**Hand-over note: survey vehicle, after the visit to the hydrographic contractor**

They survey seabeds, harbours and reservoirs from small workboats. They want a torpedo-shaped autonomous underwater vehicle that runs long, straight survey lines without a tether. Other survey firms have asked for the same thing, each with its own instrument in the bow. Plan on 20 a year, built to order.

What it has to do:

- Work at 200 m, in sea water and fresh water.
- Run 12 hours at 3 knots on one charge, and reach 6 knots against a current.
- Image the seabed on both sides, navigate over the bottom, and talk to the boat acoustically. On the surface it needs satellite position and radio.
- Carry up to 3 kg of the customer's own equipment in the bow. This changes from order to order.
- Come up unaided if power fails, water gets in or it goes too deep.

What it has to fit:

- Their transport case, with everything mounted: 2,500 mm long, 500 mm wide and 600 mm high inside.
- Their deck crane and two people: 80 kg at most.
- Their 48 V lithium charger, which gives 5 A. Charging is overnight, 12 hours, with the hull closed. Switching on and off is also done from outside.

It lies on wet decks from -5 °C upwards, gets set down on whatever touches first, and is serviced by their own technician with hand tools.

This is a premium product. They pay for data and for getting the vehicle back, but every order is a small one, so expensive tooling will not pay.

We have our own machining, printing, assembly and test tank. Outside suppliers do sheet work, welding, casting, moulding, composites, springs, rubber, gears, grinding, coatings and circuit boards.

## Design

## What 200 m and 12 hours ask for

At 200 m the sea presses with 2.0 MPa. On a 210 mm hull that is 2.0 × π × 105² = 69 kN on each end.

I estimate 14 N of drag and 47 W of drive power at 3 knots, and 52 N and 250 W at 6 knots. The instruments and computers draw 47 W, or about 52 W through a 90 % converter. The release magnet takes 3 W. That makes 102 W.

Three 48 V, 14 Ah packs hold 2,016 Wh, or 168 W for 12 hours. The remaining 65 W or so covers fin servos, contactor coils, payload, modem bursts and cell ageing.

## One dry hull, as thick as the battery

| Choice | Alternative, sized | Why it loses |
|---|---|---|
| Dry hull, 210 mm | Pressure hull in a flooded fairing, 15 mm larger all round | Frontal area grows by (240/210)² = 1.31, and more connectors are wet |
| 210 mm diameter | 190 mm, same wall | The packs reach 94.8 mm from the axis; the bore's radius would be 89 |
| | 230 mm, same length | It displaces about 82 kg, so a vehicle in trim breaks the 80 kg limit |
| 6 mm aluminium wall | 4 mm | The long-tube formula gives 1.1 MPa against the sea's 2.0, so it would rely on the joints to stiffen its ends |
| Propeller and four fins | Added thrusters in two 80 mm vertical tunnels | They cost 2.1 L of buoyancy; survey lines need no hovering |
| Dropped weight | Gas bag of 0.9 L at 200 m | It needs 19 L of free gas, a valve that must act, and a refill |

For the 6 mm wall, E·t³/(4(1−ν²)R³) = 69,000 × 6³/(3.64 × 102³) = 3.9 MPa. Where sensors pierce the forward section, the wall is 19 mm.

## Drawing five seams together from inside

Each end of the three long tubes slides over a spigot with two 3.53 mm O-rings, squeezed by a fifth. Radial screws, eight to a tube end, would put 48 screws in the wet. Instead, two M8 tie rods run from a web in the front ring to a web in the tail. The sea also closes the joints, so the rods mainly serve on deck. Notches underneath take levers to part the hull.

The acetal nose screws on over the rods' nuts. At -5 °C it closes about 0.2 mm a side, so its land has 0.25 mm of play.

## Floating by less than a litre

The outline displaces 66.5 L, or 68.2 kg of sea water. I trim the vehicle to 67.5 kg, which leaves a little over 0.6 kg of reserve. For lifting I use a design mass of 70 kg.

The bow stack is 2.99 kg of steel plates on two studs, and payload replaces its own weight in plates. For fresh water two 0.52 kg blocks, two 0.10 kg keel weights and three 139 g plates come out.

The drop weight is a steel slug 42 mm across and 93 mm long: 1.01 kg, or 0.88 kg in water. A powered magnet holds it in a flooded cup, so a dead battery lets it go. On deck a turn-button retains it.

## Turning the propeller through a seal

A 450 W motor drives the three-bladed, 174 mm propeller directly. At 6 knots and 1,400 rpm, 250 W is at most 1.7 N m; the motor is rated at 2.1.

The seals run on a 15 mm sleeve, so the sea pushes the shaft in with 2.0 × 177 = about 355 N. Peak thrust adds 210 N. Two angular-contact bearings carry the shaft, ahead of two lip seals with grease between them; the front bearing takes the 565 N.

## Four fins, each with its own servo

One servo for a pair would need a shaft across the propeller shaft, and would give up roll control. Lift at 6 knots is 72 N, about 11 mm ahead of the fin shaft: 0.8 N m. With friction at depth I estimate 1.8 N m. A servo gives 1.6 N m, too little directly. A 2:1 spur pair with 5 % loss gives 3.0 N m.

The hardest load comes on deck: 110 N across each tip when the vehicle lies on two fins, and about 220 N on one fin alone. At the outer bush that is 220 × 150.5/169.6 = 195 MPa in the 12 mm shaft. Stainless 316 yields at 205, which is too close, so the fin shafts are of duplex stainless 2205, which yields at 450.

## Making twenty a year

| Pieces | Material | Process, and what it asks |
|---|---|---|
| Hull sections, rings, tail, stern tube, weight cup | Aluminium 6061-T6, hard-anodised | Turned, then milled or drilled; the tail is split so that a boring bar reaches its inside |
| Nose, propeller nut | Acetal | Turned |
| Propeller and fin shafts | Stainless 316 for the propeller, duplex 2205 for the fins | Turned, milled, ground; duplex is slower to machine |
| Fins, propeller, mast, servo carrier, saddles | PA12 | Powder-printed; curved shapes without tooling |
| Rack discs | Acetal at the free ends, aluminium at the roots | Laser-cut, drilled in jigs |
| Decks, side trusses, plug panels | Aluminium 6061-T6 | Laser-cut; flat parts |
| Rails | Aluminium 6061-T6 | Sawn, drilled |
| Rod tubes | Aluminium 6063-T6 | Sawn |
| Trim plates and ballast | Mild steel S235, zinc-plated | Laser-cut |
| Drop weight | Mild steel S235, zinc and powder coat | Turned |
| Fin gears; servo pinions | Brass; 42CrMo4 | Turned, broached, hobbed |

Motor, servos, bearings, seals, lifting eyes, packs, sonars, navigation units, computers and converters are bought.

## Leads that let the hull come apart

Two racks stand on the short mast section, one each way. Leads from bow and tail plug into a panel at each rack's free end, and no two sockets of a panel are alike. Slack lets a section come away before it is unplugged.

Each pack has its own 20 A fuse and ideal diode. Two magnetic switches work through the hull: one for the main supply and the release magnet, one for the propeller alone. A wet leak probe, the 22 bar switch or a silent computer cuts power and drops the weight.

## Building from the tail forward

1. Fit the shaft, seals, fin cartridges, servo carrier and motor in the tail.
2. Build both racks on the bench and screw them to the mast section.
3. Push in the rod tubes, slide on the control hull and join the tail.
4. Add the battery section, sensor section and front ring.
5. Feed in and tighten the tie rods, screw on the nose and draw a vacuum.
6. Fit propeller, fins, lifting eyes and drop weight, and trim in the tank.

For service the nose comes off, the rods come out, and the two longest tubes slide off the racks.

## Against the brief

| Target | Verdict |
|---|---|
| 200 m | Tube calculated at 3.9 MPa; the acetal nose, which creeps, still needs its own sum; the whole vehicle is to be pressure-tested |
| 12 h at 3 knots; 6 knots | To be tested |
| Case 2,500 × 500 × 600 mm | Met: 2,200 × 450 × 530 |
| 80 kg | Met: 70 kg design mass. Slings round a wet hull can slip along it, so two M8 eye bolts stand on top, in the thick wall behind the modem and over the motor's web. The centre of gravity lies 550 mm behind the first and 806 mm ahead of the second, so they bear 70 × 806/1,356 = 42 kg and 28 kg. With the hook 0.9 m above them a sling pulls with at most 49 kg, and an eye takes 95 kg at 45°. The lift is to be proof-tested with 140 kg |
| 3 kg in the bow | Carried at sea, but missed in fresh water above about 2.6 kg; level trim to be tested. The centre of gravity lies only 9 mm below that of buoyancy, and 7 mm with the payload on the axis instead of low down like the plates. So 3 kg centred 30 mm ahead of the plates pitches the vehicle by 3 × 30/(67.5 × 7) = 0.19, or 11°. One 0.52 kg block moved 142 mm aft takes back 0.52 × 142 = 74 of those 90 kg mm. In fresh water, above about 2.6 kg it eats into the 0.7 kg reserve and tips the nose down with the blocks already out, so such an order needs a longer nose, which floats the surplus where it sits; the length is to be worked out before release |
| Sea and fresh water | Trim calculated; to be tested in the tank |
| Side imaging, bottom navigation, acoustic and surface links | Instruments fitted; to be tested |
| Surfaces unaided | To be tested; 1.5 kg of lift after release, so more than about 1.5 L of water sinks it. The leak it can outrun from 200 m is to be worked out, and the drop weight sized to it |
| Overnight charge at 5 A | 42/5 = 8.4 h plus taper; to be tested. The cells must not be charged below 0 °C, so the contractor is to be asked for a warmer place |
| Switched from outside | Fitted; to be tested through the hull |
| -5 °C | Nose fit calculated; to be tested. Ice can hold the drop weight in its cup; a way to thaw it before launch has to be found |
| Set down on whatever touches first | On two fins, 110 N across each tip is about a fifth of what bends a shaft, and one fin alone sees about twice as much. Stainless 316 would bend at 230 N; duplex 2205 takes 230 × 450/205 = 505 N. Mast, arrays and propeller are not calculated yet. To be tested |
| Service with hand tools | Hook spanner, levers, spanners and hex keys; to be tested |
| Premium cost | Not costed; parts and hours are to be priced before release |

The model doesn't have the longer nose yet, only the standard one.

Trade-offs, and what they leave open:

- The fins are overbalanced and do not trail if a servo dies. Whether the other three can hold the vehicle must be calculated; if not, a servo fault has to drop the weight.
- Even in duplex, about 505 N across a fin's tip bends its shaft for good. The jolt of landing on one fin is still to be estimated; if it is higher, the shaft must be thicker.
- A turn-button left closed at launch blocks the weight, so it belongs on the launch list. It also needs an interlock that keeps the propeller off while it is closed, which the model lacks.
- The diodes draw about 0.5 mA from each pack, so packs are unplugged for long storage.
- A payload that must see or touch the water needs its own nose. None is drawn yet; customers are to be asked which instruments need one.

design.py (build123d, millimetres) builds the pieces and their assembly, and ends with product, the parts list, where each made piece names the folder of its shop programs. Its other words: bodies: what moves as one, the first standing still; joins: how the copies of a body hold; joints: a tree, each at 0 in the pose drawn; holds_by: the pair that keeps a setting, or hand, or load; stops: copies that meet at the end of a range; couples: gears, screws, belts and cables; cables: drawn only; order: each copy with the way it comes from, and how far; show: about six seconds of the product at work; yearly: how many are made in a year; spec: the ratings, loads, sizes and flows of such a product; drives: what moves each axis; tools: tool points with their payload; balances: it walks, flies, swims or balances. Part 1 of 4:

FILE: design.py
"""Survey AUV, 210 x 2,200 mm, 70 kg, 200 m: a dry aluminium hull in sections, one propeller and four all-moving fins.

Hull pieces and all places are in the boat's frame: x to starboard, y up, z aft of the nose tip (the station).
What stands on the hull is built in a radial frame: z outward from the hull's axis, x aft."""

import math
from functools import cache

from build123d import *


def sin(degrees):
    return math.sin(math.radians(degrees))


def cos(degrees):
    return math.cos(math.radians(degrees))


def polar(r, angle):
    return r * cos(angle), r * sin(angle)


def circle_of(r, count, start=0):
    return [polar(r, start + 360 * k / count) for k in range(count)]


def corners(x, y):
    return [(-x, -y), (x, -y), (-x, y), (x, y)]


# ---- Outline and stations
LENGTH, HULL_R = 2200, 105
STARBOARD, TOP, PORT, KEEL = 0, 90, 180, 270
NOSE_SEAM, SENSOR_SEAM, BATTERY_SEAM, MAST_SEAM, TAIL_SEAM = 205, 560, 1070, 1154, 1670
CONE_SEAM = 1850  # the tail is in two pieces, so that a boring bar reaches all of its inside
CONE_END = 2107
TAIL_ARC, TAIL_SLOPE = 1200, 15  # an arc that runs into a cone
TAIL_KNEE = TAIL_SEAM + TAIL_ARC * sin(TAIL_SLOPE)
EDGE, LEAD = 0.3, 0.5  # broken edges and lead-in chamfers
PRESS = 0.02  # the seats of pressed pins are reamed so much under size; in steel, half of it

# ---- Hull joints: H8/f7 spigots with two O-rings of 3.53 cord, clocked by a pin on the keel
TUBE_R, SEAL_R, SEAL_PLAY = 99, 100, 0.05  # a wall of 6 collapses at 3.9 MPa or more
SPIGOT, SPIGOT_GROOVES = 32, (11, 20.5)
PILOT_R, PILOT, PILOT_PLAY = 101, 5, 0.2
RAMP, RAMP_LENGTH = 0.8, 3  # 15 degree lead-in for the O-rings
GLANDS = {3.53: (2.8, 4.8), 2: (1.55, 2.65), 1.8: (1.4, 2.4), 1.5: (1.15, 2)}  # cord: depth and width of its groove
KEY_D, KEY_LENGTH, KEY_AT, KEY_FOOT = 3, 8, 2.5, 96
NOTCH_WIDTH = 3.2
PRY_X, PRY_D, PRY_LENGTH, PRY_FLOOR = 73, 11.2, 4, 62  # two notches under each end of a tube take the levers that part the joint
RING_R, HOUSING_R, BAND_R = 89, 93, 86  # bores of the rings, the motor housing and the thick walls
SPIGOT_HOLLOW_R = 90  # the mast hull's spigots are lightened behind the racks' threads
ROD_X, ROD_D, ROD_LENGTH = 74, 8, 1675  # two tie rods draw the sections together
RODS = [(-ROD_X, 0), (ROD_X, 0)]
ROD_TUBE_D, ROD_TUBE_WALL, ROD_TIP, ROD_FUNNEL_D = 11, 1, 1.2, 11  # they go in last, each through a tube that leads it to its thread

# ---- Nose and front ring
COLLAR_R, COLLAR, COLLAR_PLAY = 102.5, 4, 0.4
NOSE_SEAL_R, NOSE_LAND, NOSE_GROOVES = 92, 26, (8.2, 16.2)
NOSE_PLAY, NOSE_EASE = 0.25, 0.1  # at -5 C the acetal closes 0.2 a side on land and thread; its O-rings are squeezed 18 %
HOOK_AT, HOOK_SIDES, HOOK_D, HOOK_R, HOOK_DEPTH = 170, (KEEL, KEEL + 40), 8, 104, 8  # for a 205-220 hook spanner with a pin
NOSE_THREAD, NOSE_PITCH, NOSE_THREAD_END, NOSE_RELIEF = 176, 2, 42, 4
FRONT_WEB, FRONT_BORE_R = 10, 82
WEB_FRONT = NOSE_SEAM - NOSE_THREAD_END
WEB_BACK = WEB_FRONT + FRONT_WEB
PAYLOAD_SOCKET, PAYLOAD_SCREWS = (0, 69), [polar(68, angle) for angle in (25, 65, 115, 155)]
LIMBER_D, LIMBER_AT = 6, (14, -73)  # drains the nose to the first leak probe, and vents it
INS_D, INS_LENGTH, INS_FLANGE_D, INS_FLANGE = 90, 105, 116, 8
INS_SCREWS, INS_DOWELS = circle_of(52, 4, 45), circle_of(52, 2, TOP)

# ---- Ballast
# The boat displaces 66.5 L about station 1012. With its leads it weighs 67.5 kg: at sea it floats level with 0.6 kg to spare, its
# centre of gravity 9 under that of buoyancy. For fresh water the blocks, the keel weights and three trim plates come out, which leaves 0.7 kg.
# Payload in the nose takes the place of its own weight in plates; a shim is 3 degrees of pitch, and the keel weights give the rest.
BOW_WEIGHT_R, BOW_WEIGHT_TOP = 73, -17
WEIGHT_PLATE, TRIM_SHEET, TRIM_SHIM = 12.7, 3.04, 0.76
BOW_STACK = [WEIGHT_PLATE] * 4 + [TRIM_SHEET] * 4 + [TRIM_SHIM] * 3
BOW_STUDS, BOW_STUD_LENGTH = [(-45, -44), (45, -44)], 85  # beside the inertial unit's flange; their nuts clamp any number of plates
BALLAST_SIZE, TRIM_SIZE, TRIM_PLATE = (106, 50), (106, 20), 6.35

# ---- Sensor section
BAND_FROM, BAND_TO = 355, 482  # a thick wall round the openings
MODEM_AT, MODEM_D, MODEM_SEAT, MODEM_TOP, MODEM_CHAMFER = 408, 54, 101, 148, 4
MODEM_THREAD, MODEM_PITCH, MODEM_FOOT = 20, 1.5, 76
DVL_AT, DVL_D, DVL_SEAT, DVL_FACE, DVL_BODY_D, DVL_FOOT, DVL_GRIP = 436, 76, 96, 109, 44, 30, 9
DVL_SCREWS, DVL_GROOVE = circle_of(32, 4, 45), 89
SEAT_PLAY, GLUE_PLAY = 0.4, 0.5
PLUG_AT, PLUG_X, PLUG_SEAT, PLUG_D, PLUG_HEAD, PLUG_STEM = 372, 29, 91, 17, 6, 15  # depth sensor and vacuum port, M10 x 1
PLUG_SEAT_D = 26  # takes a 17 mm socket
OVERDEPTH_AT, OVERDEPTH_X, OVERDEPTH_SEAT = 400, 50, 82  # the over-depth switch, M10 x 1
# Sensor hull and tail have stainless parts in the wet, and each has its own anode on a bare seat
ANODE_D, ANODE_HEIGHT, ANODE_GRIP = 24, 6.5, 3
ANODE_AT, ANODE_SEAT, TAIL_ANODE_AT, TAIL_ANODE_SEAT = PLUG_AT, 97.5, 2030, 40
# Two lifting eyes, with the centre of gravity between them: in the thick wall behind the modem, and over the motor housing's web
EYE_AT, EYE_SEAT, TAIL_EYE_SEAT = 462, 104.2, 94.2
EYE_D, EYE_SHANK, EYE_COLLAR, EYE_RING, EYE_WASHER = 8, 13, (10, 6), (14, 4, 18), (8.4, 24, 2)  # the washer lines the ring up with the hull

# ---- Side-scan arrays
ARRAY_DIP = 10  # below the horizontal
ARRAY_SIDES = (PORT + ARRAY_DIP, STARBOARD - ARRAY_DIP)
ARRAY_AT, ARRAY_LENGTH, ARRAY_R, ARRAY_AXIS = 781, 468, 20, 104
ARRAY_NOSE, ARRAY_TAIL = 32, 72
ARRAY_FLANK, ARRAY_STEP, ARRAY_SEAM_AT, ARRAY_SEAM = 35, 0.6, 78, 0.5  # degrees up to the acoustic window, which lies a step low and has a seam across
PEG_D, PEG_LENGTH, PEG_AT = 10, 12, 113
ARRAY_STEMS, ARRAY_STEM_D, ARRAY_GROOVE, ARRAY_NUT_AT, ARRAY_FOOT = (-141, 141), 14, 101, 95, 85
ARRAY_LEAD_D, ARRAY_LEAD_R, ARRAY_LEAD_FROM = 3, 75, 91  # the lead leaves the end of the fore stud, and bends forward on R10

# ---- Mast
MAST_AT = (BATTERY_SEAM + MAST_SEAM) / 2
FOOT_LENGTH, FOOT_WIDTH, FOOT_HEIGHT, FOOT_BLEND = 80, 38, 12, 2
MAST_ROOT, MAST_TIP = (-31, 34, 22, 7), (-20, 33, 15, 5)  # nose, tail, thickness, trailing edge
MAST_TOP, CAP_FROM, CAP_LENGTH, CAP_WIDTH, CAP_HEIGHT = 305, -21, 82, 46, 16
STUB_AT, STUB_D, STUB_FACE, STUB_BARREL, STUB_SHANK = 145, 18, 40, 16, 8
BUSH_FLANGE, BUSH_D, BUSH_BODY, BUSH_LENGTH, BUSH_TAIL_D, BUSH_FLATS = 2, 13.5, 18, 24, 11, 8  # the connector screws into it, M10 x 1
BUSH_THREAD_DEPTH, BUSH_POCKET, BUSH_WAY_D = 10, 16, 5.2
CONDUIT_D, CONDUIT_WALL, CONDUIT_BEND, CONDUIT_FOOT = 5, 0.5, 15, 84  # the connector's lead lies loose in this tube
CONDUIT_X, CONDUIT_END = STUB_FACE - BUSH_LENGTH - CONDUIT_BEND, STUB_FACE - BUSH_POCKET
POCKET_X, POCKET_SIZE, POCKET_FLOOR = 6.5, (40, 30), 294
GNSS_X, GNSS_SIZE = 9.5, (25, 25, 8)
WHIP_X, WHIP_D, WHIP_LENGTH, MAST_WAY_D, MAST_CHAMBER = -8, 5, 110, 6, 42
STEM_D, STEM_LAND_D, STEM_BORE_D, STEM_PITCH = 16, 20, 9, 1.5
STEM_FOOT, STEM_LAND, STEM_TOP, STEM_GROOVES, STEM_NUT_AT = 69, (88, 103), 128, (90.5, 96.5), 81
STEM_FLANGE_D, STEM_FLANGE = 30, 3  # the sea and the nut (10 N m) seat it on a spot face of the hull
STEM_THREAD_DEPTH, GLAND_SHANK, GLAND_FLATS, GLAND_LENGTH = 9, 6, 13, 12  # M10 x 1 in the stem's foot, for the leads' gland
MAST_LEADS = {"charge": ((CONDUIT_X, 0), 3), "gnss": ((-2.4, 1.3), 2), "whip": ((-2.4, -1.3), 2)}  # place in the stem, and size

# ---- Drop weight in its flooded cup
CUP_BORE_R, CUP_BODY_R, CUP_LAND_R, CUP_HEAD_R, CUP_FACE_R = 22, 24.5, 26, 38, 32
CUP_END, CUP_FLOOR, CUP_LAND_FROM, CUP_GROOVE, CUP_SEAT, CUP_EDGE, CUP_RIM = -22, -12, 84, 88.8, 94, 98, 101.5
CUP_SCREWS, CUP_SCREW_SEAT_D, CUP_GRIP, CUP_THREAD_DEPTH = corners(16, 28), 7.6, 3.5, 8  # put in from outside, into blind threads
MAGNET_D, MAGNET_FACE, MAGNET_PIN_R, MAGNET_STUD, DROP_PLAY, DROP_FACE = 40, 8, 15, 14, 1, 101
KEEPER_AT, KEEPER_REACH, KEEPER_WIDTH, KEEPER, KEEPER_SWING = 28.5, 17, 10, 2.28, 90  # swung either way, its tip meets the wall of the cup's seat
PIVOT_D, PIVOT_LENGTH, PIVOT_THREAD, PIVOT_HEAD, WAVE_WASHER, KNOB = 5, 3, 6, (9, 2.5), (5.3, 11, 0.5), (4, 6)

# ---- Racks: four rails and a deck each, between a metal root disc and an acetal one that slides in the tube
DISC_R, DISC, ROOT_DISC = TUBE_R - 0.5, 6, 6.35
DISC_SCREWS = circle_of(91, 4, 45)
RAIL, RAIL_LENGTH, DECK_RAIL_X, RAIL_Y = 12, 430, 58, 66
TRUSS, TRUSS_BAR, TRUSS_NODES = 1.9, 10, (-195, -65, 65, 195)  # a braced web between each deck rail and upper rail of the battery rack
TRUSS_X = DECK_RAIL_X - (RAIL + TRUSS) / 2
UPPER_RAIL_X = DECK_RAIL_X - RAIL - TRUSS
DECK_RAILS, UPPER_RAILS, KEEL_RAILS = ([(-x, y), (x, y)] for x, y in ((DECK_RAIL_X, 0), (UPPER_RAIL_X, RAIL_Y), (40, -RAIL_Y)))
DECK, DECK_WIDTH, DECK_LENGTH = 3.42, 128, 428
DECK_TOP = -RAIL / 2
DECK_UNDER = DECK_TOP - DECK
BATTERY_RACK = BATTERY_SEAM - SPIGOT - ROOT_DISC - RAIL_LENGTH / 2
CONTROL_RACK = MAST_SEAM + SPIGOT + ROOT_DISC + RAIL_LENGTH / 2
MODULES, MODULE_LENGTH, MODULE_SCREWS, MODULE_SOCKET = (-142, 0, 142), 138, (-45, 45), (55, -20)
RAIL_HOLES = [module + screw for module in MODULES for screw in MODULE_SCREWS]
DECK_SCREWS = [(along, x) for along in RAIL_HOLES for x, _ in DECK_RAILS]
CELL_D, CELL_LENGTH, CELL_PITCH, CELL_ROWS = 18.4, 65, 19, (8, 7, 6, 5)
BALLAST_AT, TRIM_AT = (MODULES[0], MODULES[0]), (MODULES[1], MODULES[-1])  # on the port and the starboard keel rail
CABLE_SLOTS, CABLE_SLOT_SIZE, GROMMET_WALL, GROMMET_LIP = (-66, 108), (22, 84), 1.2, 2  # in the control deck; a plug passes
WINDOW_Y, WINDOW_SIZE, WINDOW_CORNER = 37.5, (124, 43), 6
NUT_WAY, LEAD_WAY, LEAD_WAY_R = 27, 17.5, 70  # widths of the notch for an array's nuts and of the bay under it for its lead, and the bay's floor
TIES_AT, TIE_SIZE, BUNDLE_WIDTH, BUNDLE_X, BUNDLE_Y = (820, 950), (4.8, 1.2), 20, 40, 52
# The leads of bow and tail are plugged to a panel on the outer disc of each rack; no plug fits another socket of its panel.
PANEL, PANEL_SIZE, PANEL_Y, PANEL_SCREWS, PANEL_BULGE_R = 1.9, (144, 22), 50, [(-67, 0), (67, 0)], 15
FEED, TRUNK = (12, 16, 13, 14, 4), (20, 26, 16, 12, 5)  # circular sockets: thread, flange and nut across, length outside and inside, height of the nut
PANEL_SOCKETS = [(-53, FEED), (-19, TRUNK), (19, TRUNK), (53, FEED)]
BOW_PLUGS, TAIL_PLUGS = ["port", "sensors", "bow", "starboard"], ["hall", "phases", "fins", "tail leak"]
TRUNK_LEADS = {  # the socket of each lead that shares one, and its place there
    "modem": ("sensors", (-4, 3)), "dvl": ("sensors", (4, 4)), "depth": ("sensors", (5, -2)), "overdepth": ("sensors", (-2, -5)),
    "ins": ("bow", (0, 5)), "nose": ("bow", (-5, -1)), "leak": ("bow", (4, -4)),
    "starboard elevator": ("fins", (4, 4)), "upper rudder": ("fins", (-4, 4)), "port elevator": ("fins", (-4, -4)), "lower rudder": ("fins", (4, -4))}

# ---- Electronics
UNIT_WIDTH, UNIT_HEIGHT, UNIT_FLANGE, UNIT_FLANGE_WIDTH, UNIT_SCREW_X, UNIT_SCREW_INSET = 72, 30, 3, 92, 41, 8
SOCKET_D, SOCKET, END_SOCKET_HEIGHT, SOCKET_PITCH = 11, 8, 19, 24  # for plugs of 15 across
SOCKET_ROWS = {"fore": -1, "second": -1 / 3, "third": 1 / 3, "aft": 1}
UNITS = {  # station, length, on top of its deck or under it, and its sockets (end face or row, pitches across)
    "Modem unit": (667, 100, TOP, {"transducer": ("aft", -1), "link": ("aft", 1)}),
    "Sonar unit": (804, 100, TOP, {"port": ("fore", -0.5), "starboard": ("fore", 0.5), "link": ("aft", 0.5)}),
    "Payload computer": (946, 100, TOP, {"nose": ("fore", -0.5), "sonar": ("fore", 0.5), "supply": ("aft", -0.5), "link": ("aft", 0.5)}),
    "Radio unit": (1380, 50, TOP, {"gnss": ("fore", 0.5), "whip": ("fore", -0.5), "link": ("aft", -1)}),
    "Control computer": (1454, 90, TOP, {
        "radio": ("fore", -1), "supply": ("fore", 0), "modem": ("fore", 1), "watch": ("second", -1), "payload": ("second", 0), "ins": ("second", 1),
        "dvl": ("third", 0), "depth": ("third", 1), "controller": ("aft", 0), "fins": ("aft", 1)}),
    "Instrument converter": (1255, 70, KEEL, {"in": ("stern", -1), "computer": ("stern", 0), "payload": ("stern", 1)}),
    "Servo converter": (1434, 70, KEEL, {"in": ("bow", -0.5), "out": ("bow", 0.5)}),
    "Motor controller": (1578, 60, KEEL, {"supply": ("bow", -1), "phases": ("bow", 0), "hall": ("bow", 1), "link": ("fore", 0)}),
}
BOARD, BOARD_CORNER, BOARD_WASHER, SPACER, PROBE_SPACER = 1.6, 3, 0.5, 5, 4
POWER_BOARD_AT, POWER_BOARD = 1262, (130, 96)
SIGNAL_PLUGS = ("switch", "drive", "magnet", "leak 1", "leak 2", "leak 3", "leak 4", "overdepth", "watch")
POWER_PLUGS = {  # along and across the board
    **{f"battery {k + 1}": (-25 - 12.5 * k, -38) for k in range(len(MODULES))}, "charge": (-60, 14),
    "motor": (58.5, -29), "instruments": (57, 14), "servos": (57, 27), **{name: (11 * k - 50, 43) for k, name in enumerate(SIGNAL_PLUGS)}}
FIN_BOARD_AT, FIN_BOARD = 1571, (80, 84)
FIN_PLUGS = {"supply": (-24, 28), "link": (-24, 12),
             "starboard elevator": (22, 20), "upper rudder": (22, -20), "port elevator": (22, -33), "lower rudder": (22, 33)}
BOARD_SCREW_INSET = 5
SWITCH_SIZE, SWITCH_Y = (44, 16), 80
# A leak probe's tongue reaches down into the bilge, and its electrodes begin 2 to 3 above the floor.
PROBE, PROBE_TOP, PROBE_HOLES, TONGUE_WIDTH, TONGUE_TIP, PROBE_CORNER = (44, 12), 5, [(-17, 0), (17, 0)], 16, 17, 2
ELECTRODES, ELECTRODE_HOLE_D = [(side * TONGUE_WIDTH / 4, 2.1 - TONGUE_TIP) for side in (-1, 1)], 1.5  # plated through, so both faces sense
LIMBER_WIDTH, LIMBER_TOP = 22, 4  # the notch behind a probe

# ---- Propeller drive: a 450 W motor, 1:1 through a jaw coupling
MOTOR_WEB_AT, MOTOR_WEB, WEB_PILOT_R = 1812, 12, 30
MOTOR_CABLE_R, MOTOR_CABLE_D = 62.5, 14
MOTOR_SCREWS, MOTOR_CABLE_HOLES = circle_of(45, 4, 45), circle_of(MOTOR_CABLE_R, 4, 45)
MOUNT_R, MOUNT_LENGTH, MOUNT_PILOT = 52, 38, 3
MOTOR_FACE = MOTOR_WEB_AT - MOUNT_LENGTH
MOTOR_SQUARE, MOTOR_FLANGE, MOTOR_D, MOTOR_LENGTH = 80, 10, 78, 118
MOTOR_PILOT_R, MOTOR_SHAFT_D, MOTOR_FLAT, MOTOR_SHAFT = 35, 14, 6, 26  # standard 80 mm flange: pilot 70, bolt circle 90
COUPLING_D, COUPLING_HUB, COUPLING_GAP, COUPLING_SCREW = 30, 11, 13, 8
CONE_SEAL_R, CONE_SPIGOT, CONE_GROOVES = 85, 26, (6, 15)
CONE_SCREWS, CONE_DOWEL = circle_of(77, 8, 22.5), polar(77, KEEL)  # the web's top takes a lifting eye
CONE_MOUTH_R, CONE_BORE_R, CONE_BORE_TO, CONE_FLOOR_R, CONE_FLOOR = 71, 61, 1958, 49, 2008
CONE_HOLLOW_R, CONE_HOLLOW = 76, (1857, 1891)
CONE_RECESS_R, CONE_RECESS_TO = 25, 2068
TUBE_SEAT_R, STERN_LENGTH, STERN_FLANGE, STERN_GROOVES = 18, 106, 6, (5, 11)
STERN_SCREWS = circle_of(22.5, 4, 45)
SHAFT_D, SHAFT_FLAT, SHAFT_END, SHAFT_THREAD, SHAFT_THREAD_FROM = 12, 5, 2180, 8, 2165
SHAFT_FROM = MOTOR_FACE + MOTOR_SHAFT + COUPLING_GAP
THRUST_BEARING, SHAFT_SEAL = (12, 28, 8), (15, 26, 7)  # 7001 angular contact; two lip seals with grease between them
AFT_BEARING_AT, SLEEVE_D, SLEEVE_LENGTH = 2084, 16, 55
SHAFT_EASE, TRACK_LENGTH, SEAL_BACKUP = 0.03, 22, 2  # the shaft is f7 outside the bearings' seats; the seals run on a ceramic sleeve
TRACK_GROOVES = (2104, 2109)  # two O-rings under that sleeve
FRONT_BEARING_AT = AFT_BEARING_AT - SLEEVE_LENGTH - THRUST_BEARING[2]
SLEEVE_PIN_AT, SLEEVE_PIN_D = AFT_BEARING_AT - SLEEVE_LENGTH / 2, 3
NUT_THREAD, NUT_PITCH, NUT_LENGTH, NUT_BORE_R, NUT_PIN_R = 30, 1, 10, 9, 11.7
PLATE_D, PLATE_HOLE_D, PLATE = 53, 17, 1.52

# ---- Propeller: three blades, right-handed. 3 knots take 14 N at 700 rpm and 47 W, 6 knots 52 N at 1,400 rpm and 250 W.
HUB_FROM, HUB_TO, HUB_PLAY, HUB_END_R, HUB_RECESS, HUB_RECESS_R = 2116, SHAFT_THREAD_FROM, 0.3, 19, 3, 26
DRIVE_PIN_AT, DRIVE_PIN_D, DRIVE_PIN = 2122.5, 4, 22
BLADES, BLADE_AT, BLADE_PITCH, BLADE_RAKE, BLADE_POSE = 3, 2134, 150, 17, 107
BLADE_ROWS = [(14, 26, 6), (26, 32, 5.5), (38, 43, 5), (50, 53, 4.5), (62, 56, 4), (72, 51, 3.5), (80, 39, 3), (85, 24, 2.4), (87, 10, 1.8)]  # radius, chord, thickness
SPINNER_TIP_R, SPINNER_TIP, SPINNER_FLATS = 6, 11, 10
LOCK_HEAD_D, LOCK_HEAD_DEPTH, LOCK_THREAD_DEPTH = 6, 3.5, 10  # an M3 screw of another pitch locks the spinner

# ---- Fins: one servo and a 2:1 spur pair each
FIN_AT, FIN_TRAVEL = 1912, 30
FIN_ROOT, FIN_TIP = (-47, 75, 18, 1), (-25, 59, 9, 1)  # nose, tail, thickness, trailing edge
FIN_ROOT_NOSE, FIN_ROOT_TAIL, FIN_SPAN = 95, 68, 225
FIN_SCREW_AT = 101
FIN_PLATE, FIN_PLATE_WIDTH, FIN_PLATE_SPAN = 2.28, 24, (94.5, 130)  # bonded into the blade; the screw clamps it on the stock's flat
FINS = {"starboard elevator": (STARBOARD, -5), "upper rudder": (TOP, 5), "port elevator": (PORT, 5), "lower rudder": (KEEL, -5)}
STOCK_D, STOCK_FOOT, STOCK_TOP, STOCK_COLLAR_D, STOCK_COLLAR = 12, 36, 135, 16, (79, 81.5)
# In the blade the stock swells to a flat head, so that it is as strong at the screw as at its neck. On deck the boat's weight puts
# 110 N across a fin's tip: 98 MPa in the stock, which is of duplex and yields at 450, and 10 MPa on the outer bush
STOCK_HEAD_D, STOCK_NECK_TOP, STOCK_SHOULDER, NECK_FILLET = 20, 86, 94, 1
STOCK_FLAT, STOCK_BACK, STOCK_RUN_OUT, STOCK_PLAY, SOCKET_MOUTH = 3, 5, 9.525, 0.2, (11, 7.4)
FIN_SCREW_SEAT = STOCK_FLAT + FIN_PLATE
# Cartridge, gears and servos
FIN_BUSH_D, FIN_BUSH_LENGTH, FIN_BUSH_FLANGE_D, FIN_BUSH_FLANGE = 14, 9, 20, 1  # ISO 3547 flanged bush for a 12 mm shaft
FIN_BUSH_GRIP, JOURNAL_PLAY = 0.06, 0.04
SQUARE, SQUARE_PLAY, SQUARE_CORNERS_D, SQUARE_TOP = 8, 0.04, 10.4, 48.5  # drives the gear, and passes the O-ring without touching it
DIMPLE_D, DIMPLE, GEAR_SCREW_LENGTH = 4.2, 1, 6
CARTRIDGE_R, CARTRIDGE_FOOT, CARTRIDGE_SEAT, CARTRIDGE_MOUTH, CARTRIDGE_TOP, CARTRIDGE_GROOVE, STOCK_GROOVE = 14, 52, 70, 77, 78, 72, 64
CARTRIDGE_THREAD, CARTRIDGE_PITCH, CARTRIDGE_THREAD_FROM, CARTRIDGE_NOSE_R, CARTRIDGE_PIN_R = 25, 1, 60, 11.5, 11.4
JOURNAL_FROM, END_PLAY = CARTRIDGE_FOOT - FIN_BUSH_FLANGE, 0.1
MODULE, PINION_TEETH, GEAR_TEETH, BACKLASH = 1, 18, 36, 0.15
GEAR_FACE, GEAR_HUB_D, GEAR_BOSS_R, GEAR_SCREW_AT, PINION_FACE = (44, 50), 18, 8, 40, (43.5, 50.5)
SERVO_AT = FIN_AT - MODULE * (PINION_TEETH + GEAR_TEETH) / 2
SERVO_SIZE, SERVO_X, SERVO_FOOT, SERVO_LUG_AT, SERVO_LUG, SERVO_LUG_LENGTH, SERVO_LEAD_AT = (40, 20, 30), -10, 12, 32, 2.5, 54, 17
SERVO_SCREWS = [(SERVO_X + x, y) for x, y in corners(24, 5)]  # standard servo lugs, 48 x 10
SPLINE_TEETH, SPLINE_D, SPLINE_ROOT_D, SPLINE_LENGTH = 25, 5.9, 5.4, 4  # standard 25T servo spline
CORE_SEAT, CORE_FLANGE, CORE_WALL, CORE_BORE_D = 1844, 5, 2.5, 16
CORE_SCREWS = circle_of(66, 4, 45)
CORE_RIB, CORE_RIB_TOE, CORE_RIB_R, CORE_RIB_TOP_R = 5, 4, CONE_BORE_R - 0.5, 18  # a rib towards each screw keeps the pinions in mesh
CORE_WINDOW_D, CORE_WINDOWS = 24, [polar(46, side) for side in (STARBOARD, TOP, PORT)]  # fingers draw the core by them
LEAD_SLOT = 4.4  # a servo's lead slides down it as the servo goes in

ALUMINIUM, STAINLESS, ACETAL = "aluminium 6061-T6", "stainless steel 316", "acetal (POM)"
CLEARANCE = {3: 3.4, 4: 4.5, 5: 5.5, 6: 6.6, 8: 9}
PITCH = {3: 0.5, 4: 0.7, 5: 0.8, 6: 1, 8: 1.25}
RISING, SINKING = (Align.CENTER, Align.CENTER, Align.MIN), (Align.CENTER, Align.CENTER, Align.MAX)
CUT, FLIP = Mode.SUBTRACT, Rot(180, 0, 0)


def radial(angle, station, r=0):
    """The frame of something that stands on the hull at that angle round it."""
    return Location(Plane((*polar(r, angle), station), (0, 0, 1), (*polar(1, angle), 0)))


def z_at(z):
    return Pos(0, 0, z)


def at(places, z, turned=False):
    """Places (x, y) on the level z, looking up, or down if turned."""
    return [Pos(x, y, z) * FLIP if turned else Pos(x, y, z) for x, y in places]


def tail_r(station):
    if station <= TAIL_KNEE:
        return HULL_R - TAIL_ARC + math.sqrt(TAIL_ARC**2 - (station - TAIL_SEAM) ** 2)
    return tail_r(TAIL_KNEE) - (station - TAIL_KNEE) * sin(TAIL_SLOPE) / cos(TAIL_SLOPE)


# ---- Turned outlines: points (r, z) with z rising; a point marked ARC lies on an arc between its neighbours.
ARC = "arc"


def spigot(shoulder, way):
    r, pilot_r = SEAL_R - SEAL_PLAY, PILOT_R - PILOT_PLAY
    steps = [(pilot_r, 0), (pilot_r, PILOT - 0.1), (r, PILOT - 0.1), (r, SPIGOT - RAMP_LENGTH), (r - RAMP, SPIGOT)]
    return [(r, shoulder + way * z) for r, z in steps][::way]


def socket(mouth, way):
    steps = [(PILOT_R + EDGE, 0), (PILOT_R, EDGE), (PILOT_R, PILOT), (SEAL_R, PILOT + RAMP_LENGTH + 1), (SEAL_R, SPIGOT + 1), (TUBE_R, SPIGOT + 3)]
    return [(r, mouth + way * z) for r, z in steps][::way]


def barrel(r, z0, z1, edge=EDGE):
    """A round face with both edges broken; a negative edge opens a bore's mouths."""
    return [(r - edge, z0), (r, z0 + abs(edge)), (r, z1 - abs(edge)), (r - edge, z1)]


def glands(bore_r, cord, shoulder, way, starts):
    """O-ring grooves (root radius, from, to) in a spigot that seals in a bore."""
    depth, width = GLANDS[cord]
    return [(bore_r - depth, *sorted((shoulder + way * z, shoulder + way * (z + width)))) for z in starts]


def hull_glands(shoulder, way):
    return glands(SEAL_R, 3.53, shoulder, way, SPIGOT_GROOVES)


def tail_arc(start, end, origin):
    middle = (start + end) / 2
    return [(tail_r(start), start - origin), (tail_r(middle), middle - origin, ARC), (tail_r(end), end - origin)]


SENSOR_LENGTH, BATTERY_LENGTH = SENSOR_SEAM - NOSE_SEAM, BATTERY_SEAM - SENSOR_SEAM
MAST_LENGTH, CONTROL_LENGTH = MAST_SEAM - BATTERY_SEAM, TAIL_SEAM - MAST_SEAM
HOUSING_LENGTH, CONE_LENGTH = CONE_SEAM - TAIL_SEAM, CONE_END - CONE_SEAM

NOSE_THREAD_SPAN = (WEB_FRONT - 2, NOSE_SEAM - NOSE_LAND - LEAD)
NOSE_INSIDE = [
    (0, 25), (20, 25), (41, 41, ARC), (60, 66), (77, 108, ARC), (BAND_R, NOSE_THREAD_SPAN[0] - NOSE_RELIEF),
    (NOSE_THREAD / 2, NOSE_THREAD_SPAN[0] - NOSE_RELIEF), (NOSE_THREAD / 2, NOSE_THREAD_SPAN[1]), (NOSE_SEAL_R, NOSE_THREAD_SPAN[1]),
    (NOSE_SEAL_R, NOSE_SEAM - COLLAR - RAMP_LENGTH), (NOSE_SEAL_R + RAMP, NOSE_SEAM - COLLAR),
    (COLLAR_R + COLLAR_PLAY, NOSE_SEAM - COLLAR), (COLLAR_R + COLLAR_PLAY, NOSE_SEAM)]
NOSE_RELIEFS = [(NOSE_THREAD / 2 + EDGE, NOSE_THREAD_SPAN[0] - NOSE_RELIEF, NOSE_THREAD_SPAN[0])]

FRONT_RING_OUTSIDE = [
    (NOSE_THREAD / 2 - 1.5, -NOSE_THREAD_END), (NOSE_THREAD / 2, 1.5 - NOSE_THREAD_END), (NOSE_THREAD / 2, -NOSE_LAND),
    (NOSE_SEAL_R - NOSE_PLAY - RAMP, -NOSE_LAND), (NOSE_SEAL_R - NOSE_PLAY, RAMP_LENGTH - NOSE_LAND), (NOSE_SEAL_R - NOSE_PLAY, -COLLAR),
    (COLLAR_R, -COLLAR), (COLLAR_R, 0), *spigot(0, 1)]
FRONT_RING_INSIDE = [(0, WEB_BACK - NOSE_SEAM), (FRONT_BORE_R, WEB_BACK - NOSE_SEAM), (FRONT_BORE_R, -COLLAR), (RING_R, COLLAR),
                     (RING_R, SPIGOT - LEAD), (RING_R + LEAD, SPIGOT)]
NOSE_GLANDS = glands(NOSE_SEAL_R - NOSE_EASE, 3.53, 0, -1, NOSE_GROOVES)
FRONT_RING_RELIEFS = [(NOSE_THREAD / 2 - 1.5, -NOSE_LAND - NOSE_RELIEF, -NOSE_LAND)]

SENSOR_INSIDE = [
    *socket(0, 1), (TUBE_R, BAND_FROM - NOSE_SEAM - (TUBE_R - BAND_R)), (BAND_R, BAND_FROM - NOSE_SEAM), (BAND_R, BAND_TO - NOSE_SEAM),
    (TUBE_R, BAND_TO - NOSE_SEAM + TUBE_R - BAND_R), *socket(SENSOR_LENGTH, -1)]
JOINT_RING_OUTSIDE, JOINT_RING_INSIDE = spigot(0, -1)[:-1] + spigot(0, 1)[1:], barrel(RING_R + 2, -SPIGOT, SPIGOT, -LEAD)
MAST_HULL_OUTSIDE = [*spigot(0, -1), *barrel(HULL_R, 0, MAST_LENGTH), *spigot(MAST_LENGTH, 1)]
MAST_HULL_INSIDE = barrel(BAND_R, -SPIGOT, MAST_LENGTH + SPIGOT, -LEAD)
MAST_HULL_HOLLOWS = [(SPIGOT_HOLLOW_R, z, z + SPIGOT / 2) for z in (-SPIGOT / 2, MAST_LENGTH)]

HOUSING_WEB = (MOTOR_WEB_AT - TAIL_SEAM, MOTOR_WEB_AT + MOTOR_WEB - TAIL_SEAM)
HOUSING_OUTSIDE = [*spigot(0, -1), *tail_arc(TAIL_SEAM, CONE_SEAM, TAIL_SEAM)]
HOUSING_INSIDE = [
    (HOUSING_R + LEAD, -SPIGOT), (HOUSING_R, LEAD - SPIGOT), (HOUSING_R, 100), (RING_R - 1, HOUSING_WEB[0]),
    *barrel(WEB_PILOT_R, *HOUSING_WEB, -LEAD),
    (CONE_SEAL_R, HOUSING_WEB[1]), (CONE_SEAL_R, HOUSING_LENGTH - RAMP_LENGTH), (CONE_SEAL_R + RAMP, HOUSING_LENGTH)]

CONE_OUTSIDE = [
    (CONE_SEAL_R - SEAL_PLAY - RAMP, -CONE_SPIGOT), (CONE_SEAL_R - SEAL_PLAY, RAMP_LENGTH - CONE_SPIGOT), (CONE_SEAL_R - SEAL_PLAY, 0),
    *tail_arc(CONE_SEAM, TAIL_KNEE, CONE_SEAM), (tail_r(CONE_END), CONE_LENGTH)]
CONE_INSIDE = [
    (CONE_MOUTH_R + LEAD, -CONE_SPIGOT), (CONE_MOUTH_R, LEAD - CONE_SPIGOT), (CONE_MOUTH_R, CORE_SEAT - CONE_SEAM),
    (CONE_BORE_R, CORE_SEAT - CONE_SEAM), (CONE_BORE_R, CONE_BORE_TO - CONE_SEAM), (CONE_FLOOR_R, CONE_FLOOR - CONE_SEAM),
    (CONE_RECESS_R, CONE_FLOOR - CONE_SEAM), (CONE_RECESS_R, CONE_RECESS_TO - CONE_SEAM),
    (TUBE_SEAT_R, CONE_RECESS_TO - CONE_SEAM), (TUBE_SEAT_R, CONE_LENGTH - 2), (TUBE_SEAT_R + LEAD, CONE_LENGTH)]
CONE_GLANDS = glands(CONE_SEAL_R, 3.53, 0, -1, CONE_GROOVES)
CONE_HOLLOWS = [(CONE_HOLLOW_R, *(station - CONE_SEAM for station in CONE_HOLLOW))]

MOUNT_OUTSIDE = [*barrel(MOUNT_R, 0, MOUNT_LENGTH, LEAD), (WEB_PILOT_R - 0.02, MOUNT_LENGTH), *barrel(WEB_PILOT_R - 0.02, MOUNT_LENGTH, MOUNT_LENGTH + MOUNT_PILOT, LEAD)[2:]]
MOUNT_INSIDE = [(MOTOR_PILOT_R + LEAD, 0), (MOTOR_PILOT_R, LEAD), (MOTOR_PILOT_R, MOUNT_LENGTH - 15), (WEB_PILOT_R - 5, MOUNT_LENGTH - 5),
                (WEB_PILOT_R - 5, MOUNT_LENGTH + MOUNT_PILOT)]

BEARING_MOUTH, BEARING_SHOULDER = FRONT_BEARING_AT - CONE_END, AFT_BEARING_AT + THRUST_BEARING[2] - CONE_END
SEAL_FLOOR, SEAL_WAY_R = STERN_FLANGE - 2 * SHAFT_SEAL[2] - SEAL_BACKUP, SHAFT_SEAL[0] / 2 + 0.5
STERN_OUTSIDE = [(TUBE_SEAT_R - 0.03 - LEAD, -STERN_LENGTH), (TUBE_SEAT_R - 0.03, 2 - STERN_LENGTH), (TUBE_SEAT_R - 0.03, 0),
                 (tail_r(CONE_END), 0), (tail_r(CONE_END + STERN_FLANGE), STERN_FLANGE)]
STERN_INSIDE = [
    (NUT_THREAD / 2, -STERN_LENGTH), (NUT_THREAD / 2, BEARING_MOUTH), (THRUST_BEARING[1] / 2, BEARING_MOUTH),
    (THRUST_BEARING[1] / 2, BEARING_SHOULDER), (11.5, BEARING_SHOULDER), (11.5, BEARING_SHOULDER + 1), (SEAL_WAY_R, BEARING_SHOULDER + 1),
    (SEAL_WAY_R, SEAL_FLOOR), (SHAFT_SEAL[1] / 2, SEAL_FLOOR), (SHAFT_SEAL[1] / 2, STERN_FLANGE - 1), (SHAFT_SEAL[1] / 2 + EDGE, STERN_FLANGE)]
STERN_GLANDS = glands(TUBE_SEAT_R, 2, 0, -1, STERN_GROOVES)
STERN_RELIEFS = [(NUT_THREAD / 2 + 0.2, BEARING_MOUTH - 2, BEARING_MOUTH)]

NUT_OUTSIDE = [*barrel(NUT_THREAD / 2, 0, NUT_LENGTH - 2, 0.7), (13.8, NUT_LENGTH - 2), (13.8, NUT_LENGTH)]
NUT_INSIDE = [(NUT_BORE_R, 0), (NUT_BORE_R, NUT_LENGTH - 3), (11.5, NUT_LENGTH - 1), (11.5, NUT_LENGTH)]

SHAFT_LENGTH, SHAFT_SHOULDER = SHAFT_END - SHAFT_FROM, SHAFT_THREAD_FROM - SHAFT_FROM
SHAFT_SEATS, SHANK_R = (FRONT_BEARING_AT - SHAFT_FROM, AFT_BEARING_AT + THRUST_BEARING[2] - SHAFT_FROM), (SHAFT_D - SHAFT_EASE) / 2
SHAFT_OUTSIDE = [
    (SHANK_R - LEAD, 0), (SHANK_R, LEAD), (SHANK_R, SHAFT_SEATS[0]), *[(SHAFT_D / 2, z) for z in SHAFT_SEATS], (SHANK_R, SHAFT_SEATS[1]),
    (SHANK_R, SHAFT_SHOULDER - LEAD), (SHANK_R - LEAD, SHAFT_SHOULDER), (SHAFT_THREAD / 2, SHAFT_SHOULDER), *barrel(SHAFT_THREAD / 2, 0, SHAFT_LENGTH, 0.9)[2:]]
SHAFT_RELIEFS = [(SHAFT_THREAD / 2 - 0.9, SHAFT_SHOULDER, SHAFT_SHOULDER + 2.65)]
TRACK_GLANDS = glands(SHAFT_D / 2, 1.5, -SHAFT_FROM, 1, TRACK_GROOVES)
SLEEVE_OUTSIDE, SLEEVE_INSIDE = barrel(SLEEVE_D / 2, 0, SLEEVE_LENGTH), barrel(SHAFT_D / 2 + 0.05, 0, SLEEVE_LENGTH, -EDGE)

SPINNER_LENGTH, SPINNER_THREAD_DEPTH = LENGTH - HUB_TO, 16
SPINNER_OUTSIDE = [(HUB_END_R, 0), (HUB_END_R, 1), (SPINNER_TIP_R, SPINNER_LENGTH - SPINNER_TIP), (SPINNER_TIP_R, SPINNER_LENGTH - 2),
                   (SPINNER_TIP_R - 2, SPINNER_LENGTH)]

FIN_BUSH_SEAT, SEAL_LAND_D = FIN_BUSH_LENGTH - FIN_BUSH_FLANGE + LEAD, STOCK_D + 0.2
SEAL_LAND = (CARTRIDGE_FOOT + FIN_BUSH_SEAT, CARTRIDGE_TOP - FIN_BUSH_SEAT)
CARTRIDGE_OUTSIDE = [
    (CARTRIDGE_NOSE_R - LEAD, CARTRIDGE_FOOT), (CARTRIDGE_NOSE_R, CARTRIDGE_FOOT + LEAD), (CARTRIDGE_NOSE_R, CARTRIDGE_THREAD_FROM),
    (CARTRIDGE_THREAD / 2, CARTRIDGE_THREAD_FROM + 1), (CARTRIDGE_THREAD / 2, CARTRIDGE_SEAT), *barrel(CARTRIDGE_R - 0.03, CARTRIDGE_SEAT, CARTRIDGE_TOP)]
CARTRIDGE_BORE = barrel(FIN_BUSH_D / 2, CARTRIDGE_FOOT, CARTRIDGE_TOP, -LEAD)  # H7
CARTRIDGE_INSIDE = [
    *CARTRIDGE_BORE[:2], (FIN_BUSH_D / 2, SEAL_LAND[0]), *barrel(SEAL_LAND_D / 2, *SEAL_LAND, -EDGE), (FIN_BUSH_D / 2, SEAL_LAND[1]), *CARTRIDGE_BORE[2:]]
CARTRIDGE_GLANDS = glands(CARTRIDGE_R, 2, CARTRIDGE_GROOVE, 1, [0])
CARTRIDGE_RELIEFS = [(CARTRIDGE_THREAD / 2 - 0.75, CARTRIDGE_SEAT - 2, CARTRIDGE_SEAT)]
STOCK_GLANDS = [(STOCK_D / 2 + GLANDS[1.8][0], STOCK_GROOVE, STOCK_GROOVE + GLANDS[1.8][1])]
JOURNAL_D = STOCK_D - JOURNAL_PLAY
NECK_BLEND = NECK_FILLET * (1 - cos(45))
STOCK_NECK = [
    (STOCK_D / 2 + NECK_FILLET, STOCK_COLLAR[1]), (STOCK_D / 2 + NECK_BLEND, STOCK_COLLAR[1] + NECK_BLEND, ARC), (STOCK_D / 2, STOCK_COLLAR[1] + NECK_FILLET),
    (STOCK_D / 2, STOCK_NECK_TOP), (STOCK_HEAD_D / 2, STOCK_SHOULDER)]
STOCK_OUTSIDE = [
    (SQUARE_CORNERS_D / 2 - 1, STOCK_FOOT), (SQUARE_CORNERS_D / 2, STOCK_FOOT + 1), (SQUARE_CORNERS_D / 2, SQUARE_TOP), (JOURNAL_D / 2, JOURNAL_FROM),
    (JOURNAL_D / 2, STOCK_COLLAR[0]), *barrel(STOCK_COLLAR_D / 2, *STOCK_COLLAR, 0.2), *STOCK_NECK, *barrel(STOCK_HEAD_D / 2, 0, STOCK_TOP, LEAD)[2:]]

GEAR_TIP_R, PINION_TIP_R = MODULE * (GEAR_TEETH + 2) / 2, MODULE * (PINION_TEETH + 2) / 2
GEAR_TOP = JOURNAL_FROM - END_PLAY
GEAR_OUTSIDE = [*barrel(GEAR_HUB_D / 2, STOCK_FOOT, GEAR_FACE[0])[:2], (GEAR_HUB_D / 2, GEAR_FACE[0]), (GEAR_TIP_R, GEAR_FACE[0]),
                (GEAR_TIP_R, GEAR_FACE[1]), (GEAR_BOSS_R, GEAR_FACE[1]), (GEAR_BOSS_R, GEAR_TOP)]
GEAR_RECESS_D = STOCK_D + 0.2

STEM_FLANGE_TOP = STEM_LAND[1] + STEM_FLANGE
STEM_OUTSIDE = [
    (STEM_D / 2 - 1, STEM_FOOT), (STEM_D / 2, STEM_FOOT + 1), (STEM_D / 2, STEM_LAND[0]), *barrel(STEM_LAND_D / 2 - 0.03, *STEM_LAND, LEAD)[:2],
    (STEM_LAND_D / 2 - 0.03, STEM_LAND[1]), *barrel(STEM_FLANGE_D / 2, STEM_LAND[1], STEM_FLANGE_TOP),
    (STEM_D / 2, STEM_FLANGE_TOP), *barrel(STEM_D / 2, 0, STEM_TOP, LEAD)[2:]]
STEM_INSIDE = barrel(STEM_BORE_D / 2, STEM_FOOT, STEM_TOP, -LEAD)
STEM_GLANDS = glands(STEM_LAND_D / 2, 2, 0, 1, STEM_GROOVES)
STEM_RELIEFS = [(STEM_D / 2 - 1.1, STEM_LAND[0] - 3, STEM_LAND[0])]
STEM_KEYS = [(STEM_D / 2 - 0.8, z, z + 3) for z in (STEM_TOP - 16, STEM_TOP - 8)]  # the epoxy keys into these, and into like grooves in the mast

BUSH_OUTSIDE = [(BUSH_TAIL_D / 2 - LEAD, -BUSH_LENGTH), (BUSH_TAIL_D / 2, LEAD - BUSH_LENGTH), (BUSH_TAIL_D / 2, -BUSH_BODY), (BUSH_D / 2, -BUSH_BODY),
                (BUSH_D / 2, -BUSH_FLANGE), (STUB_D / 2, -BUSH_FLANGE), (STUB_D / 2, 0)]

CUP_OUTSIDE = [
    (CUP_BODY_R - 1, CUP_END), (CUP_BODY_R, CUP_END + 1), (CUP_BODY_R, CUP_LAND_FROM), (CUP_LAND_R - LEAD, CUP_LAND_FROM), (CUP_LAND_R - 0.03, CUP_LAND_FROM + 2),
    (CUP_LAND_R - 0.03, CUP_SEAT), (CUP_HEAD_R - EDGE, CUP_SEAT), (CUP_HEAD_R, CUP_SEAT + EDGE), (CUP_HEAD_R, CUP_EDGE), (CUP_FACE_R, CUP_RIM)]
CUP_INSIDE = [(5, CUP_END), (5, CUP_FLOOR), (CUP_BORE_R, CUP_FLOOR), (CUP_BORE_R, CUP_RIM - 1), (CUP_BORE_R + 1, CUP_RIM)]
CUP_GLANDS = glands(CUP_LAND_R, 2, CUP_GROOVE, 1, [0])
DROP_OUTSIDE = barrel(CUP_BORE_R - DROP_PLAY, MAGNET_FACE, DROP_FACE, 1)


# ---- Sketches and features that many pieces share
def half_section(outside, inside=()):
    """The section to revolve about z. Where the inside is blind or missing, it closes on the axis."""
    points = [*outside, *inside[::-1]] if inside else [*outside, (0, outside[-1][1])]
    if points[-1][0] == 0:
        points.append((0, outside[0][1]))
    points.append(points[0])
    with BuildSketch(Plane.XZ) as section:
        with BuildLine():
            for k, (start, end) in enumerate(zip(points, points[1:])):
                if ARC in end:
                    ThreePointArc(start, end[:2], points[k + 2])
                elif ARC not in start and math.dist(start, end) > 1e-6:
                    Line(start, end)
        make_face()
    return section.sketch


def groove_sections(grooves, depth=4):
    """Sections of grooves (root radius, from, to); a negative depth opens them toward the axis."""
    with BuildSketch(Plane.XZ) as sections:
        for root, z0, z1 in grooves:
            with Locations((root + depth / 2, (z0 + z1) / 2)):
                Rectangle(abs(depth), z1 - z0)
    return sections.sketch


def drill(d, depth):
    """A hole that sinks from each current place."""
    Cylinder(d / 2, depth, align=SINKING, mode=CUT)


def lead_in(d):
    """The mouth of a port at each current place, over which an O-ring slides in."""
    Cone(d / 2, d / 2 + RAMP, RAMP, align=SINKING, mode=CUT)


def core_depth(d, depth):
    return depth + 2.5 * PITCH[d]


def tap(d, depth):
    """A blind coarse thread over its core hole."""
    drill(d, depth)
    drill(d - PITCH[d], core_depth(d, depth))


def key_seats(stations):
    with Locations([radial(KEEL, z, HULL_R) for z in stations]):
        drill(KEY_D - PRESS, HULL_R - KEY_FOOT)


def key_notches(length):
    with BuildSketch(Plane(radial(KEEL, 0, TUBE_R))) as notches:
        with Locations((0, 0), (length, 0)):
            SlotCenterToCenter(2 * KEY_AT, NOTCH_WIDTH)
    return notches.sketch

def pry_notches(length):
    with Locations([radial(KEEL, z, HULL_R) * Pos(0, y) for z in (PRY_LENGTH - PRY_D / 2, length - PRY_LENGTH + PRY_D / 2) for y in (-PRY_X, PRY_X)]):
        drill(PRY_D, HULL_R - PRY_FLOOR)


def hull_surface(r=HULL_R, mode=CUT):
    """The hull's own cylinder, as seen from a radial frame."""
    Cylinder(r, 2 * ARRAY_LENGTH, rotation=(0, 90, 0), mode=mode)


def foil(nose, tail, thickness, edge, place):
    """A symmetric NACA four-digit section with a blunt trailing edge; place(x, y) sets it in space."""
    chord, stations = tail - nose, [(k / 12) ** 2 for k in range(1, 13)]
    halves = [5 * thickness * (0.2969 * s**0.5 - 0.126 * s - 0.3516 * s**2 + 0.2843 * s**3 - 0.1036 * s**4) + edge * s / 2 for s in stations]
    upper, lower = ([Vector(place(nose + chord * s, side * y)) for s, y in zip(stations, halves)] for side in (1, -1))
    points = [*upper[::-1], Vector(place(nose, 0)), *lower]
    return Face(Wire([Edge.make_spline(points, parameters=list(range(len(points)))), Edge.make_line(lower[-1], upper[-1])]))


def gear_outline(teeth, z):
    """Involute teeth of 20 degrees, the first on +x."""
    pitch_r = MODULE * teeth / 2
    base_r, root_r, tip_r = pitch_r * cos(20), pitch_r - 1.25 * MODULE, pitch_r + MODULE
    start_r, step = max(base_r, root_r), 360 / teeth

    def involute(r):
        pressure = math.acos(base_r / r)
        return math.tan(pressure) - pressure

    def half(r):
        return math.degrees((math.pi * MODULE / 2 - BACKLASH) / (2 * pitch_r) + involute(pitch_r) - involute(r))

    with BuildSketch(Plane.XY.offset(z)) as outline:
        with BuildLine():
            for angle in (k * step for k in range(teeth)):
                for side in (-1, 1):
                    ThreePointArc(*[polar(r, angle + side * half(r)) for r in (start_r, pitch_r, tip_r)])
                    if start_r > root_r:
                        Line(*[polar(r, angle + side * half(start_r)) for r in (root_r, start_r)])
                ThreePointArc(*[polar(tip_r, angle + side * half(tip_r)) for side in (-1, 0, 1)])
                ThreePointArc(*[polar(root_r, angle + turn) for turn in (half(start_r), step / 2, step - half(start_r))])
        make_face()
    return outline.sketch


def spline_points(play=0):
    return [polar(((SPLINE_D, SPLINE_ROOT_D)[k % 2] - play) / 2, 180 * k / SPLINE_TEETH) for k in range(2 * SPLINE_TEETH)]


# ---- Hull
def make_nose():
    """Dry acetal nose, half an ellipsoid. It screws on to the front ring and covers the tie rods' nuts."""
    with BuildPart() as nose:
        with BuildSketch(Plane.XZ):
            with Locations((0, NOSE_SEAM)):
                Ellipse(HULL_R, NOSE_SEAM)
            Rectangle(HULL_R, NOSE_SEAM, align=Align.MIN, mode=Mode.INTERSECT)
        revolve(axis=Axis.Z)
        chamfer(nose.edges().filter_by(GeomType.CIRCLE).sort_by(Axis.Z)[-1], LEAD)
        revolve(half_section(NOSE_INSIDE[1:]), Axis.Z, mode=CUT)
        revolve(groove_sections(NOSE_RELIEFS, -4), Axis.Z, mode=CUT)
        with Locations([radial(side, HOOK_AT, HOOK_R) for side in HOOK_SIDES]):
            drill(HOOK_D, HOOK_DEPTH)
    return nose.part


BOW_PROBE_Y, PROBE_Y, TAIL_PROBE_Y = (TONGUE_TIP + gap - floor for floor, gap in ((FRONT_BORE_R, 1.5), (TUBE_R, 2), (CONE_MOUTH_R, 1.5)))
BOW_PROBE_SCREWS, PROBE_SCREWS, TAIL_PROBE_SCREWS, SWITCH_SCREWS = ([(x, y) for x, _ in PROBE_HOLES] for y in (BOW_PROBE_Y, PROBE_Y, TAIL_PROBE_Y, SWITCH_Y))
WEB_HOLES = [(RODS, CLEARANCE[ROD_D]), ([PAYLOAD_SOCKET], FEED[0] + 0.4), ([LIMBER_AT], LIMBER_D)]
WEB_THREADS = [(INS_SCREWS + PAYLOAD_SCREWS, 5), (BOW_STUDS, 6), (BOW_PROBE_SCREWS, 3)]
DOWEL_D, DOWEL_LENGTH, DOWEL_DEPTH = 4, 12, 6


def make_front_ring():
    """Joins nose and sensor section; its web anchors the tie rods and carries the inertial unit, the trim plates and the payload."""
    with BuildPart() as ring:
        revolve(half_section(FRONT_RING_OUTSIDE, FRONT_RING_INSIDE), Axis.Z)
        revolve(groove_sections(hull_glands(0, 1) + NOSE_GLANDS + FRONT_RING_RELIEFS), Axis.Z, mode=CUT)
        for places, d in [*WEB_HOLES, *WEB_THREADS, (INS_DOWELS, DOWEL_D - PRESS)]:
            with Locations(at(places, WEB_BACK - NOSE_SEAM)):
                drill(d, FRONT_WEB)
        key_seats([KEY_AT])
    return ring.part


def tube_inside(length):
    return [*socket(0, 1), *socket(length, -1)]


DVL_THREAD_DEPTH, ANODE_THREAD_DEPTH, RACK_THREAD_DEPTH, CONE_THREAD_DEPTH, CORE_THREAD_DEPTH, STERN_THREAD_DEPTH = 8, 6, 11, 14, 8, 9.5


PLUGS = [*(radial(KEEL, PLUG_AT, PLUG_SEAT) * Pos(0, y) for y in (-PLUG_X, PLUG_X)), radial(KEEL, OVERDEPTH_AT, OVERDEPTH_SEAT) * Pos(0, -OVERDEPTH_X)]
ANODES = [radial(KEEL, ANODE_AT, ANODE_SEAT), radial(KEEL, TAIL_ANODE_AT, TAIL_ANODE_SEAT)]
ANODE_POCKET = 16
EYES = [radial(TOP, EYE_AT, EYE_SEAT), radial(TOP, MOTOR_WEB_AT + MOTOR_WEB / 2, TAIL_EYE_SEAT)]
EYE_POCKET, EYE_THREAD_DEPTH = 8, 11.5


def anode_seat():
    Cylinder((ANODE_D + SEAT_PLAY) / 2, ANODE_POCKET, align=RISING, mode=CUT)
    tap(4, ANODE_THREAD_DEPTH)


def eye_seat():
    Cylinder((EYE_WASHER[1] + SEAT_PLAY) / 2, EYE_POCKET, align=RISING, mode=CUT)
    tap(EYE_D, EYE_THREAD_DEPTH)


def make_sensor_hull():
    with BuildPart() as hull:
        revolve(half_section(barrel(HULL_R, 0, SENSOR_LENGTH), SENSOR_INSIDE), Axis.Z)
        extrude(key_notches(SENSOR_LENGTH), HULL_R - TUBE_R, mode=CUT)
        pry_notches(SENSOR_LENGTH)
        with Locations(radial(TOP, MODEM_AT - NOSE_SEAM, HULL_R)):
            drill(MODEM_D + SEAT_PLAY, HULL_R - MODEM_SEAT)
            drill(MODEM_THREAD, 30)
        with Locations(radial(KEEL, DVL_AT - NOSE_SEAM, HULL_R)):
            drill(DVL_D + SEAT_PLAY, HULL_R - DVL_SEAT)
            drill(DVL_BODY_D, 30)
            with Locations(at(DVL_SCREWS, DVL_SEAT - HULL_R)):
                tap(4, DVL_THREAD_DEPTH)
            with Locations((0, 0, DVL_SEAT - HULL_R)):
                lead_in(DVL_BODY_D)
        with Locations([z_at(-NOSE_SEAM) * plug for plug in PLUGS]):
            Cylinder(PLUG_SEAT_D / 2, HULL_R - OVERDEPTH_SEAT, align=RISING, mode=CUT)
            drill(10, PLUG_STEM + 2)
        with Locations(z_at(-NOSE_SEAM) * EYES[0]):
            eye_seat()
        with Locations(z_at(-NOSE_SEAM) * ANODES[0]):
            anode_seat()
    return hull.part


def make_joint_ring():
    with BuildPart() as ring:
        revolve(half_section(JOINT_RING_OUTSIDE, JOINT_RING_INSIDE), Axis.Z)
        revolve(groove_sections(hull_glands(0, -1) + hull_glands(0, 1)), Axis.Z, mode=CUT)
        key_seats([-KEY_AT, KEY_AT])
    return ring.part


def make_battery_hull():
    with BuildPart() as hull:
        revolve(half_section(barrel(HULL_R, 0, BATTERY_LENGTH), tube_inside(BATTERY_LENGTH)), Axis.Z)
        extrude(key_notches(BATTERY_LENGTH), HULL_R - TUBE_R, mode=CUT)
        pry_notches(BATTERY_LENGTH)
        with Locations([radial(side, ARRAY_AT + x - SENSOR_SEAM, HULL_R) for side in ARRAY_SIDES for x in ARRAY_STEMS]):
            drill(ARRAY_STEM_D, 10)
            lead_in(ARRAY_STEM_D)
    return hull.part


def make_mast_hull():
    """The short, thick section that carries the mast, the drop weight and both racks."""
    with BuildPart() as hull:
        revolve(half_section(MAST_HULL_OUTSIDE, MAST_HULL_INSIDE), Axis.Z)
        revolve(groove_sections(hull_glands(0, -1) + hull_glands(MAST_LENGTH, 1)), Axis.Z, mode=CUT)
        revolve(groove_sections(MAST_HULL_HOLLOWS, -5), Axis.Z, mode=CUT)
        with Locations(radial(TOP, MAST_LENGTH / 2, HULL_R)):
            drill(STEM_FLANGE_D + SEAT_PLAY, HULL_R - STEM_LAND[1])
            drill(STEM_LAND_D, 30)
            with Locations((0, 0, STEM_LAND[1] - HULL_R)):
                lead_in(STEM_LAND_D)
        with Locations(radial(KEEL, MAST_LENGTH / 2, CUP_SEAT)):
            Cylinder(CUP_HEAD_R + SEAT_PLAY / 2, HULL_R - CUP_SEAT, align=RISING, mode=CUT)
            drill(2 * CUP_LAND_R, 20)
            lead_in(2 * CUP_LAND_R)
            with Locations(CUP_SCREWS):
                tap(4, CUP_THREAD_DEPTH)
        with Locations(at(DISC_SCREWS, -SPIGOT, True) + at(DISC_SCREWS, MAST_LENGTH + SPIGOT)):
            tap(4, RACK_THREAD_DEPTH)
        key_seats([-KEY_AT, MAST_LENGTH + KEY_AT])
    return hull.part


def make_control_hull():
    with BuildPart() as hull:
        revolve(half_section(barrel(HULL_R, 0, CONTROL_LENGTH), tube_inside(CONTROL_LENGTH)), Axis.Z)
        extrude(key_notches(CONTROL_LENGTH), HULL_R - TUBE_R, mode=CUT)
        pry_notches(CONTROL_LENGTH)
    return hull.part
